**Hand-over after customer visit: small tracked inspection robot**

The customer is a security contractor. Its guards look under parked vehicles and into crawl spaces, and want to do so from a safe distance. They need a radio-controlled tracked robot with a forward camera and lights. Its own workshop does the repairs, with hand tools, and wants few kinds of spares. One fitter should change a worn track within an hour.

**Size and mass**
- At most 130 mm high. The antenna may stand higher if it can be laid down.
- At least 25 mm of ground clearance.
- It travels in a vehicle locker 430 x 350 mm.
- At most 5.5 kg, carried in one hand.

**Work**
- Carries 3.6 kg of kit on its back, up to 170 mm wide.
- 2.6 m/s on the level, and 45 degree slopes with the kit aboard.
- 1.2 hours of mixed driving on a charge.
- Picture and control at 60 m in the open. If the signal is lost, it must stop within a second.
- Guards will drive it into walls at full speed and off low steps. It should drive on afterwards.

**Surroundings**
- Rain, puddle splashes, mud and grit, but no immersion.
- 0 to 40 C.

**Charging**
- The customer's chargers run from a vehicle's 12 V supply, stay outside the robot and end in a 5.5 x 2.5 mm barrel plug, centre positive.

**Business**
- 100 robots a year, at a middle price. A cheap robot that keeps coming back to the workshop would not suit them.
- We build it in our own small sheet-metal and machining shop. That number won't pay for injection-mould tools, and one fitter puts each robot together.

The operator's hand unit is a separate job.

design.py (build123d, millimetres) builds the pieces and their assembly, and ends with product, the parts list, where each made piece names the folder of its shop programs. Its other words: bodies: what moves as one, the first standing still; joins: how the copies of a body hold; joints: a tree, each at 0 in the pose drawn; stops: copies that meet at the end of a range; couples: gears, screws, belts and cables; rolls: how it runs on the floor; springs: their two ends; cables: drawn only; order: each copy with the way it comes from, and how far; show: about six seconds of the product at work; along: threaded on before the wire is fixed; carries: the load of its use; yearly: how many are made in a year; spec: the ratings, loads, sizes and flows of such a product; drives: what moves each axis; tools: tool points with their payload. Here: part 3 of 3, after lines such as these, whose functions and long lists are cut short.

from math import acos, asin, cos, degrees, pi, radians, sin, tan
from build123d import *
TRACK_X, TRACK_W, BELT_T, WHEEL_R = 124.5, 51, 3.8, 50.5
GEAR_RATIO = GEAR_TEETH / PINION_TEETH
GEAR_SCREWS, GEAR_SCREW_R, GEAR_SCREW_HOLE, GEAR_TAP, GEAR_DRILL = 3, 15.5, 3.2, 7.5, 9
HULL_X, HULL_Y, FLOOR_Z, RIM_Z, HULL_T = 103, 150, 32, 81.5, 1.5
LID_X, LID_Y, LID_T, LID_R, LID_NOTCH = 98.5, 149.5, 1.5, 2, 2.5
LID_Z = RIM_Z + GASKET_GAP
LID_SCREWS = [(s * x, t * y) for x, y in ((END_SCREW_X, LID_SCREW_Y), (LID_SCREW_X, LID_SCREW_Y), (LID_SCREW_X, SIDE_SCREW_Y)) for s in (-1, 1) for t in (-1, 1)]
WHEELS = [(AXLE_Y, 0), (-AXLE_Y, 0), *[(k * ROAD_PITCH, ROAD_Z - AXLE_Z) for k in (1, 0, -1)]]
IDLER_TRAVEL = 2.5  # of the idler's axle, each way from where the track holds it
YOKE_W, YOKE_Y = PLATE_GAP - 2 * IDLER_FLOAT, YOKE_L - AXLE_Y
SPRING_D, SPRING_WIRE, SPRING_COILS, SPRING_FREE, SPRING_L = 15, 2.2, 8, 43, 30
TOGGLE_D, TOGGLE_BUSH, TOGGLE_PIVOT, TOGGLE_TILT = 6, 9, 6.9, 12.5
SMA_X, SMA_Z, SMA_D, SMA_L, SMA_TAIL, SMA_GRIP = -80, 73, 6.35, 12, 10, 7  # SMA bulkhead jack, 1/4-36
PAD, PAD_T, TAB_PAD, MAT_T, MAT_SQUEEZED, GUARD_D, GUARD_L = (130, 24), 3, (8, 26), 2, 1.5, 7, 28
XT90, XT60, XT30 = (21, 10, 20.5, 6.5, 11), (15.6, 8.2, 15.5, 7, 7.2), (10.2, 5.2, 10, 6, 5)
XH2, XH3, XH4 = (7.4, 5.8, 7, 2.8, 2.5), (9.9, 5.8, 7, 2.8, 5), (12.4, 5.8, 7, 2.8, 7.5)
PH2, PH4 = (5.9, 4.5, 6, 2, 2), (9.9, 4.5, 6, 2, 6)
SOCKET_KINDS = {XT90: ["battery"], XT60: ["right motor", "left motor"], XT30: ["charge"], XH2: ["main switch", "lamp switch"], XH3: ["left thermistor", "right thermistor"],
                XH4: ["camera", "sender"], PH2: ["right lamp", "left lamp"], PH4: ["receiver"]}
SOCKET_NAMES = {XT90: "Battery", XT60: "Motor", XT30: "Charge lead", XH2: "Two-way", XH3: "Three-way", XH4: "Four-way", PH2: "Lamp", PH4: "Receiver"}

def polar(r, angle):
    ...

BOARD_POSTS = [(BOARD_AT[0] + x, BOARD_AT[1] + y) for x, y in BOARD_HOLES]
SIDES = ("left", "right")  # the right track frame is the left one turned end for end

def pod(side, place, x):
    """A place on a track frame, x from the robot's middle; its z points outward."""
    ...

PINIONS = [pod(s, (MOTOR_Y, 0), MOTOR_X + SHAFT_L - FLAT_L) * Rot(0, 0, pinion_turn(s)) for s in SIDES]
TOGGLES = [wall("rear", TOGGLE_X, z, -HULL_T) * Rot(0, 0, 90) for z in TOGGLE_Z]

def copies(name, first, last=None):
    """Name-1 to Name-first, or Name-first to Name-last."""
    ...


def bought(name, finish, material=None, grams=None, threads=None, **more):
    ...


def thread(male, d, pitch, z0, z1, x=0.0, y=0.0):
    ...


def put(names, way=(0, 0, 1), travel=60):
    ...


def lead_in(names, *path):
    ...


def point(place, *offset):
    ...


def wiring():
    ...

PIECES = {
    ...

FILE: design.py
    "Antenna socket": bought("SMA bulkhead jack 1/4-36, crimp, for RG178", "gold", "brass", 4, [thread(True, SMA_D, 0.706, 0.5, SMA_L)]),
    "Antenna nut": bought("panel nut 1/4-36", "gold", "brass", 1, [thread(False, SMA_D, 0.706, 0, 3)]),
    "Antenna": bought("flexible dual-band whip antenna 900 MHz and 2.4 GHz, SMA, on a turning elbow", "black rubber", "rubber", 15, [{"male": False, "d": SMA_D, "pitch": 0.706, "from": [0, 0, 0], "to": [0, SMA_GRIP, 0]}]),
    "Battery": bought("lithium polymer battery pack 3S, 11.1 V 6 Ah, 50 A, with protection and balancing board and thermistor", "blue plastic", "lithium polymer", 430),
    "Standoff guard": bought(f"silicone tube 4 x 7, {GUARD_L} long", "white rubber", "silicone", 0.7),
    **{f"{SOCKET_NAMES[kind]} {half}": bought(f"{series} {half}, {rating}", f"{colour} plastic", "PA6", grams) for half in ("socket", "plug") for kind, series, rating, colour, grams in (
        (XT90, "XT90", "45 A", "yellow", 7), (XT60, "XT60", "30 A", "yellow", 3.5), (XT30, "XT30", "15 A", "yellow", 1),
        (XH2, "JST XH", "2 ways, 3 A", "white", 0.3), (XH3, "JST XH", "3 ways, 3 A", "white", 0.4), (XH4, "JST XH", "4 ways, 3 A", "white", 0.5),
        (PH2, "JST PH", "2 ways, 2 A", "white", 0.15), (PH4, "JST PH", "4 ways, 2 A", "white", 0.25))},
    "Video transmitter": bought("video transmitter module 2.4 GHz, 12 V 4 W", "aluminium", "aluminium", 32),
    "Receiver": bought("radio control receiver 900 MHz, 4 channels, failsafe, 5 V 0.3 W", "black plastic", "ABS", 12),
    "Receiver tape": bought("double-sided foam tape pad 38 x 24 x 1", "grey foam", "foam", 0.3),
    "Diplexer": bought("passive diplexer 900 MHz / 2.4 GHz, 50 dB between its ports, with three coaxial leads", "tin", "brass", 9),
    "Diplexer tape": bought("double-sided foam tape pad 30 x 14 x 1", "grey foam", "foam", 0.1),
    "Cable clip": bought("self-adhesive cable clip 18 x 10, nylon", "white plastic", "PA6", 0.7),
}

OUT = {"left": (1, 0, 0), "right": (-1, 0, 0)}
IN = {"left": OUT["right"], "right": OUT["left"]}
FORE, AFT, BELOW = (0, -1, 0), (0, 1, 0), (0, 0, -1)
WHEEL_NAMES = ["sprocket", "idler", "first road wheel", "middle road wheel", "last road wheel"]
CONNECTORS = [(f"{SOCKET_NAMES[kind]} socket-{k + 1}", f"{SOCKET_NAMES[kind]} plug-{k + 1}") for kind, names in SOCKET_KINDS.items() for k in range(len(names))]
SEALANT = copies("Right-hand corner sealant", 2) + copies("Left-hand corner sealant", 2)
BODIES, JOINTS, COUPLES, STOPS, SPRINGS = {"hull": ["Hull tub-1"]}, [], [], [], []
# Every screw and nut without a nylon ring takes medium thread locker, which also seals the standoffs in the floor. Axle nuts 3 N m.
# The gearboxes sit metal to metal on bare patches of the hull's walls, in a film of flange sealant, and shed their heat there.
# Lamps, charge socket, antenna socket and the bezel's screws are bedded in silicone sealant where they pass the hull's walls.
JOINS = [
    *[[c, "Hull tub-1", "press"] for c in copies("Lid nut", 12) + copies("Clamp standoff", 4) + copies("Board standoff", len(BOARD_POSTS)) + copies("Transmitter stud", 2)],
    *[[c, "Hull tub-1", "press"] for c in copies("Hull nut", 4) + copies("Sprocket axle nut", 2) + copies("Hull stud", 4)],
    *[[f"Handle nut-{k}", f"Handle doubler-{k}", "press"] for k in (1, 2)],
    *[[c, "Camera plate-1", "press"] for c in copies("Camera standoff", 4)],
    *[[f"Cover nut-{k + 1}", f"Outer plate-{k // 2 + 1}", "press"] for k in range(4)],
    *[[s, "Control board-1", "solder"] for s, _ in CONNECTORS],
    *[[p, s, "press"] for s, p in CONNECTORS],
    *[[c, "Hull tub-1", "glue"] for c in ["Receiver tape-1", "Diplexer tape-1", "Battery mat-1", *copies("Cable clip", 4), *copies("Handle doubler", 2), *SEALANT]],
    *[[f"Lamp lens-{k}", f"Lamp-{k}", "press"] for k in (1, 2)], ["Charge pin-1", "Charge socket-1", "press"], ["Charge cap-1", "Charge socket-1", "press"],
    ["Receiver-1", "Receiver tape-1", "glue"], ["Diplexer-1", "Diplexer tape-1", "glue"], ["Window-1", "Bezel-1", "glue"],
    *[[c, "Lid-1", "glue"] for c in ["Lid gasket-1", *copies("Lid stop", 12)]],
    *[[c, "Battery clamp-1", "glue"] for c in ["Battery pad-1", *copies("Tab pad", 2)]],
]
ORDER = [
    put("Hull tub-1"),
    *[{"group": f"doubler {k}", "steps": [put(f"Handle doubler-{k}"), put(f"Handle nut-{k}", FORE, 10)]} for k in (1, 2)],
    *[lead_in(f"@doubler {k}", (0, -25, 0), (0, 0, 50)) for k in (1, 2)],
    *[lead_in(f"Lid nut-{k + 1}", (0, 0, -1.5), (-x / 4, -y / 4, 0), (0, 0, 20)) for k, (x, y) in enumerate(LID_SCREWS)],
    put(copies("Clamp standoff", 4), BELOW, 30), put(copies("Board standoff", len(BOARD_POSTS)), BELOW, 12), put(copies("Transmitter stud", 2), BELOW, 12),
    *[lead_in(copies(name, each * n + 1, each * (n + 1)), (-30 * OUT[side][0], 0, 0), (0, 0, 50))
      for n, side in enumerate(SIDES) for name, each in (("Hull stud", 2), ("Hull nut", 2), ("Sprocket axle nut", 1))],
    {"put": SEALANT, "in_place": "poured"},
    put(copies("Cable clip", 2), (-1, 0, 1), 30), put(copies("Cable clip", 3, 4), (1, 0, 1), 30),
    *[lead_in([f"Toggle switch {part}-{k}" for part in ("case", "bush", "lever")], (0, -TOGGLE_BUSH, 0), (0, *polar(-12, TOGGLE_TILT)), (0, -18, 0), (-16, 0, 0), (0, 0, 50)) for k in (2, 1)],
    lead_in(copies("Toggle boot", 2), (0, TOGGLE_BUSH - HULL_T, 0), (0, *polar(14, TOGGLE_TILT))),
    # Panel parts go into the empty tub, where a spanner has room for their nuts
    *[put([f"Lamp-{k}", f"Lamp lens-{k}"], FORE, 25) for k in (1, 2)], lead_in(copies("Lamp nut", 2), (0, 23, 0), (-10, 0, 0), (0, 0, 35)),
    put(["Charge socket-1", "Charge pin-1"], AFT, 25), lead_in("Charge nut-1", (0, -22, 0), (12, 0, 2), (0, 0, 50)),
    lead_in("Antenna socket-1", (0, -32, 0), (0, 0, 30)), put("Antenna nut-1", AFT, 15),
]
for n, side in enumerate(SIDES):
    one, out, back, sign = n + 1, OUT[side], IN[side], OUT[side][0]
    some = lambda name, each: copies(name, each * n + 1, each * (n + 1))
    BODIES[f"{side} motor shaft"] = [f"Motor shaft-{one}", f"Pinion-{one}", f"Set screw-{one}"]
    JOINTS.append({"name": f"{side} motor shaft", "type": "hinge", "on": "hull", "moves": f"{side} motor shaft", "at": point(PINIONS[n], 0, 0, 0), "axis": [1, 0, 0]})
    COUPLES.append({"follows": f"{side} motor shaft", "drive": f"{side} sprocket", "ratio": -GEAR_RATIO, "between": [f"Pinion-{one}", f"Gear-{one}"]})
    slide, idler_axle, to_idler = f"{side} tensioner", len(WHEELS) * n + 2, (0, -sign, 0)
    BODIES[slide] = [*[f"{name}-{one}" for name in ("Idler axle", "Idler sleeve", "Idler slider", "Tension yoke", "Jack screw", "Jack nut", "Release nut")],
                     *[f"{name}-{2 * one}" for name in ("Axle washer", "Outer axle nut")], some("End middle sleeve", 2)[1], *some("End bearing inner ring", 4)[2:]]
    JOINTS.append({"name": slide, "type": "slide", "on": "hull", "moves": slide, "at": point(pod(side, WHEELS[1], TRACK_X), 0, 0, 0), "axis": [0, sign, 0], "range": [0, IDLER_TRAVEL]})
    STOPS += [{"joint": slide, "at": 0, "between": [f"Idler-{one}", f"Track carcass-{one}"]}, {"joint": slide, "at": IDLER_TRAVEL, "between": [f"Idler axle-{one}", f"Inner plate-{one}"]}]
    SPRINGS.append({"copy": f"Tension spring-{one}", "from": [slide, point(pod(side, (YOKE_Y, 0), TRACK_X), 0, 0, 0)], "to": ["hull", point(pod(side, (YOKE_Y + SPRING_L, 0), TRACK_X), 0, 0, 0)]})
    JOINS += [*[[f"Track-{one}", f"Track {layer}-{one}", "overmould"] for layer in ("carcass", "cord")], [f"Gear seal-{one}", f"Gear case-{one}", "press"],
              [f"Motor thermistor-{one}", f"Motor-{one}", "glue"], *[[c, f"Inner plate-{one}", "press"] for c in some("Case standoff", 4)],
              *[[c, f"{plate} plate-{one}", "glue"] for c, plate in zip(some("Wear tape", 2), ("Inner", "Outer"))]]
    hubs, sleeves = [], some("End middle sleeve", 2) + some("Middle sleeve", 3)
    ring_pairs = [[o, i] for kind, each in (("End bearing", 4), ("Bearing", 6)) for o, i in zip(some(f"{kind} outer ring", each), some(f"{kind} inner ring", each))]
    for k, copy in enumerate([f"Gear-{one}", f"Idler-{one}", *some("Road wheel", 3)]):
        name, axle = f"{side} {WHEEL_NAMES[k]}", len(WHEELS) * n + k + 1
        bearings = ring_pairs[2 * k:2 * k + 2]
        BODIES[name] = [copy, bearings[0][0], bearings[1][0]]
        JOINS += [[rings[0], copy, "press"] for rings in bearings]
        JOINTS.append({"name": name, "type": "hinge", "on": slide if axle == idler_axle else "hull", "moves": name, "at": point(pod(side, WHEELS[k], TRACK_X), 0, 0, 0), "axis": [1, 0, 0]})
        hubs.append({"group": name, "steps": [put(copy), put(bearings[0], back, 15), put(sleeves[k], out, 25), put(bearings[1], out, 15)]})
        if k == 0:
            BODIES[name] += [f"Sprocket-{one}", *some("Gear screw", GEAR_SCREWS)]
        else:
            COUPLES.append({"follows": name, "drive": f"{side} sprocket", "between": [copy, f"Sprocket-{one}"], "belt": f"Track carcass-{one}"})
    from_idler = (0, sign, 0)
    ORDER += [
        {"group": f"{side} frame", "steps": [put(f"Inner plate-{one}"), put(some("Case standoff", 4), back, 12), put(some("Wear tape", 2)[0], BELOW, 10),
                                             put(some("Plate spacer", 4), out, 10), put(some("Inner plate screw", 4), back, 15),
                                             put(some("Axle", 3), out, 12), put(some("Inner axle nut", 3), back, 12)]},
        # All that holds the frame on the hull is driven from outside
        put(f"@{side} frame", out, 30), put(f"Sprocket axle-{one}", out, 12), put(some("Hull spacer", 2), out, 12), put(some("Hull screw", 2), out, 12),
        {"group": f"{side} motor", "steps": [put([f"Gearbox-{one}", f"Motor-{one}", f"Motor shaft-{one}"]), put(f"Motor thermistor-{one}", travel=10)]},
        lead_in(f"@{side} motor", (-22 * sign, 0, 0), (0, 0, 4), (-18 * sign, 0, 0), (0, 0, 60)), put(some("Motor screw", 4), out, 12),
        put(f"Pinion-{one}", out, 20), put(f"Set screw-{one}", (PINIONS[n] * Pos(1, 0, 0)).position - PINIONS[n].position, 10),
        hubs[0], put(f"@{side} sprocket", out, 45),  # the gear is meshed in the open, then greased and closed in
        {"group": f"{side} gear case", "steps": [put(f"Gear case-{one}"), put(f"Gear seal-{one}", back, 25)]},
        put(f"Case gasket-{one}", out, 50), put(f"@{side} gear case", out, 50), put(some("Case screw", 4), out, 25),
        # The spring is closed up in a vice until the release nut bites, and that nut then draws it to 27.5
        {"group": slide, "steps": [put(f"Tension yoke-{one}"), put(f"Jack screw-{one}", to_idler, 70), put(f"Jack nut-{one}", from_idler, 55), put(f"Tension spring-{one}", from_idler, 55),
                                   put(f"Spring guide-{one}", from_idler, 50), put(f"Jack post-{one}", from_idler, 25), put(f"Release nut-{one}", from_idler, 12),
                                   put(f"Idler sleeve-{one}", to_idler, 65), hubs[1], put(f"@{side} idler", to_idler, 65), put(f"Idler axle-{one}", back, 55)]},
        {"group": f"{side} track", "steps": [put(f"Track carcass-{one}"), {"put": [f"Track cord-{one}"], "in_place": "wound"},
                                             {"put": [f"Track-{one}"], "in_place": "poured"}]},  # pressed over carcass and ply in the mould
        # The track doesn't stretch: it is laid round the sprocket and the idler alone, and goes on with them, the idler drawn back in its slot
        {"group": f"{side} running gear", "steps": [put(f"Sprocket-{one}"), put(f"@{slide}", out, 55), {"put": [f"@{side} track"], "in_place": "wound"}]},
        put(f"@{side} running gear", out, 65), put(some("Gear screw", GEAR_SCREWS), out, 25),
        # The slack lets the lower run be pulled down, and road wheels and shoes pass over its lugs one by one
        *[step for hub in hubs[2:] for step in (hub, put(f"@{hub['group']}", out, 45))],
        *[put(shoe, out, 50) for shoe in some("Slide shoe", 2)],
        put([f"Sprocket sleeve-{one}", *some("Outer sleeve", 3)], out, 25),
        {"group": f"{side} outer plate", "steps": [put(f"Outer plate-{one}"), put(some("Cover nut", 2), back, 12), put(some("Wear tape", 2)[1], BELOW, 10)]},
        put(f"@{side} outer plate", out, 20), put(some("Corner washer", 4), out, 8), put(some("Outer plate screw", 6), out, 15),
        # The idler's nut clamps its slider, not the plate. The release nut is then backed 3 off the post, and the spring sets the tension by itself
        put(f"Idler slider-{one}", out, 12), put(some("Axle washer", 2), out, 10), put(some("Outer axle nut", 2) + some("Road axle nut", 3), out, 10),
        put(f"Side cover-{one}", out, 10), put(some("Cover screw", 2), out, 12),
    ]
for k, name in enumerate(("main switch", "lamp switch")):
    BODIES[name] = [f"Toggle switch lever-{k + 1}"]
    JOINTS.append({"name": name, "type": "hinge", "on": "hull", "moves": name, "at": point(TOGGLES[k], 0, 0, TOGGLE_PIVOT), "axis": [-1, 0, 0], "range": [0, 2 * TOGGLE_TILT],
                   "holds_by": [f"Toggle switch lever-{k + 1}", f"Toggle switch bush-{k + 1}"]})
ORDER += [
    {"group": "eye", "steps": [put("Bezel-1"), put("Window-1", AFT, 10), put("Window O-ring-1", AFT, 10)]},
    {"group": "camera", "steps": [put("Camera plate-1"), put(copies("Camera standoff", 4), FORE, 12), put("Camera-1", AFT, 30), put(copies("Camera screw", 4), AFT, 10),
                                  put(copies("Camera pillar", 4), FORE, 10), put(copies("Camera plate screw", 4), AFT, 12)]},
    put("@eye", FORE, 20), lead_in("@camera", (0, 10, 0), (0, 0, 2), (0, 9.5, 0), (0, 0, 60)), put(copies("Bezel screw", 4), FORE, 25),
    put("Handle-1", AFT, 20), put(copies("Handle washer", 2), AFT, 20), put(copies("Handle screw", 2), AFT, 20),
    {"group": "board", "steps": [put("Control board-1"), put([s for s, _ in CONNECTORS], travel=10)]},
    put("@board"), put(copies("Board screw", len(BOARD_POSTS))),
    put("Video transmitter-1"), put(copies("Transmitter nut", 2)), put("Receiver tape-1"), put("Receiver-1"), put("Diplexer tape-1"), put("Diplexer-1"),
    put("Battery mat-1"), put(copies("Standoff guard", 4), travel=35), put("Battery-1"),
    {"group": "clamp", "steps": [put("Battery clamp-1"), put("Battery pad-1", BELOW, 15), put("Tab pad-1", (-1, 0, -1), 15), put("Tab pad-2", (1, 0, -1), 15)]},
    put("@clamp", travel=45), put(copies("Clamp screw", 4), travel=35), put([p for _, p in CONNECTORS], travel=45),
    {"group": "lid", "steps": [put("Lid-1"), put("Lid gasket-1", BELOW, 10), put(copies("Lid stop", 12), BELOW, 10)]},
    put("@lid"), put(copies("Strap rail", 2), travel=20), put(copies("Lid screw", 8), travel=15), put(copies("Rail screw", 4), travel=25),
    put("Antenna-1", AFT, 15), put("Charge cap-1", AFT, 15),
]

product = {
    "name": "Tracked inspection robot",
    "yearly": 100,
    "pieces": PIECES,
    "bodies": BODIES,
    "joins": JOINS,
    "joints": JOINTS,
    "stops": STOPS,
    "springs": SPRINGS,
    "couples": COUPLES,
    # 0.8 N m x 40/17, less 4%, for the minutes of a climb: 45 degrees with the payload takes 1.6. The bridges hold the peak to 19 A. On the level 11.1 V gives 475 rpm, which is 2.6 m/s.
    "drives": [{"joint": f"{side} sprocket", "by": [f"Gearbox-{n + 1}", f"Motor shaft-{n + 1}"], "rated": 1.8, "peak": 3, "speed": 2850} for n, side in enumerate(SIDES)],
    "tools": [{"on": "Lid-1", "at": [0, 0, LID_Z + LID_T], "payload_kg": 3.6}],
    "rolls": {"along": [0, -1, 0], "wheels": [["left sprocket", "Sprocket-1"], ["right sprocket", "Sprocket-2"]]},
    # Rails: pack, 11.1 V, 25 A rated and 39 A for 2 s at the most, by 4 mm2 wires and an XT90 plug through the 30 A fuse and two 60 A switching transistors to two H-bridges;
    #   switched 11.1 V, 0.75 A, through a resettable 1.5 A fuse and the main switch; filtered 11.1 V, 0.4 A, for the video; 5 V, 0.1 A, from the regulator.
    # Motors: one H-bridge each (four transistors of 30 V and 30 A or more, with 20 V gates; a suppressor holds the rail under 19 V), 12 A rated and 19 A peak, through a shunt, a 30 A relay, a 20 A fuse, an XT60 plug and two 1.5 mm2 wires.
    #   The shunt's amplifier gives the controller 40 mV/A, driving and braking; comparators turn the bridge off past 20.8 A, whatever the controller does.
    #   No brakes or encoders: at rest the controller holds each motor's own voltage at nought, which takes 9 A on 45 degrees with the payload.
    #   The controller can drop each relay; dropped, or without power, it shorts its motor, which then brakes.
    # Thermistors: one on each motor's can, a two-core lead to an input of the controller, which lowers the current from 70 C and cuts it at 85 C, or after 2 s of stall at the peak.
    # Main switch: feeds the rail's transistors, both relays' coils and the logic, so it cuts the drives twice over; two wires. Lamp switch: feeds both lamps; two wires to each.
    # Camera and transmitter: filtered rail and video signal, one four-core lead each. Receiver: 5 V and two pulse inputs of the controller, four wires.
    # Antenna: transmitter and receiver share the whip, by a coaxial lead each to the diplexer and one from there to the socket.
    # Charge socket: two wires, through a blocking diode and its own 3 A fuse to the pack; the 12.6 V charger, which runs off a vehicle's 12 V, stays outside.
    "cables": wiring(),
    "order": ORDER,
    "show": [{"move": {"main switch": 2 * TOGGLE_TILT}, "seconds": 0.4}, {"move": {"roll": 330}, "seconds": 1.7},
             {"move": {"lamp switch": 2 * TOGGLE_TILT}, "light": True, "seconds": 0.5}, {"move": {"roll": 500}, "seconds": 1.3}, {"move": {"roll": 0}, "seconds": 2.1}],
    "carries": [{"on": ["Lid-1"], "newtons": 36}],
    # The seals keep out splashes only, it has no ingress rating.
    "spec": {"size": [305, None, None], "grams": 5000, "volts": 11.1, "watts": 40, "run_hours": 1.2,
             "loads": [*[{"on": "Handle-1", "newtons": 160, "way": way} for way in ([0, 1, 0], [0, 0, -1])], {"on": "Road wheel-2", "newtons": 300, "way": [0, 0, 1]},
                       {"on": "Idler-1", "newtons": 1700, "way": [0, 1, 0]},  # a wall at full speed
                       *[{"joint": f"{side} sprocket", "newton_metres": 3} for side in SIDES]]},
}
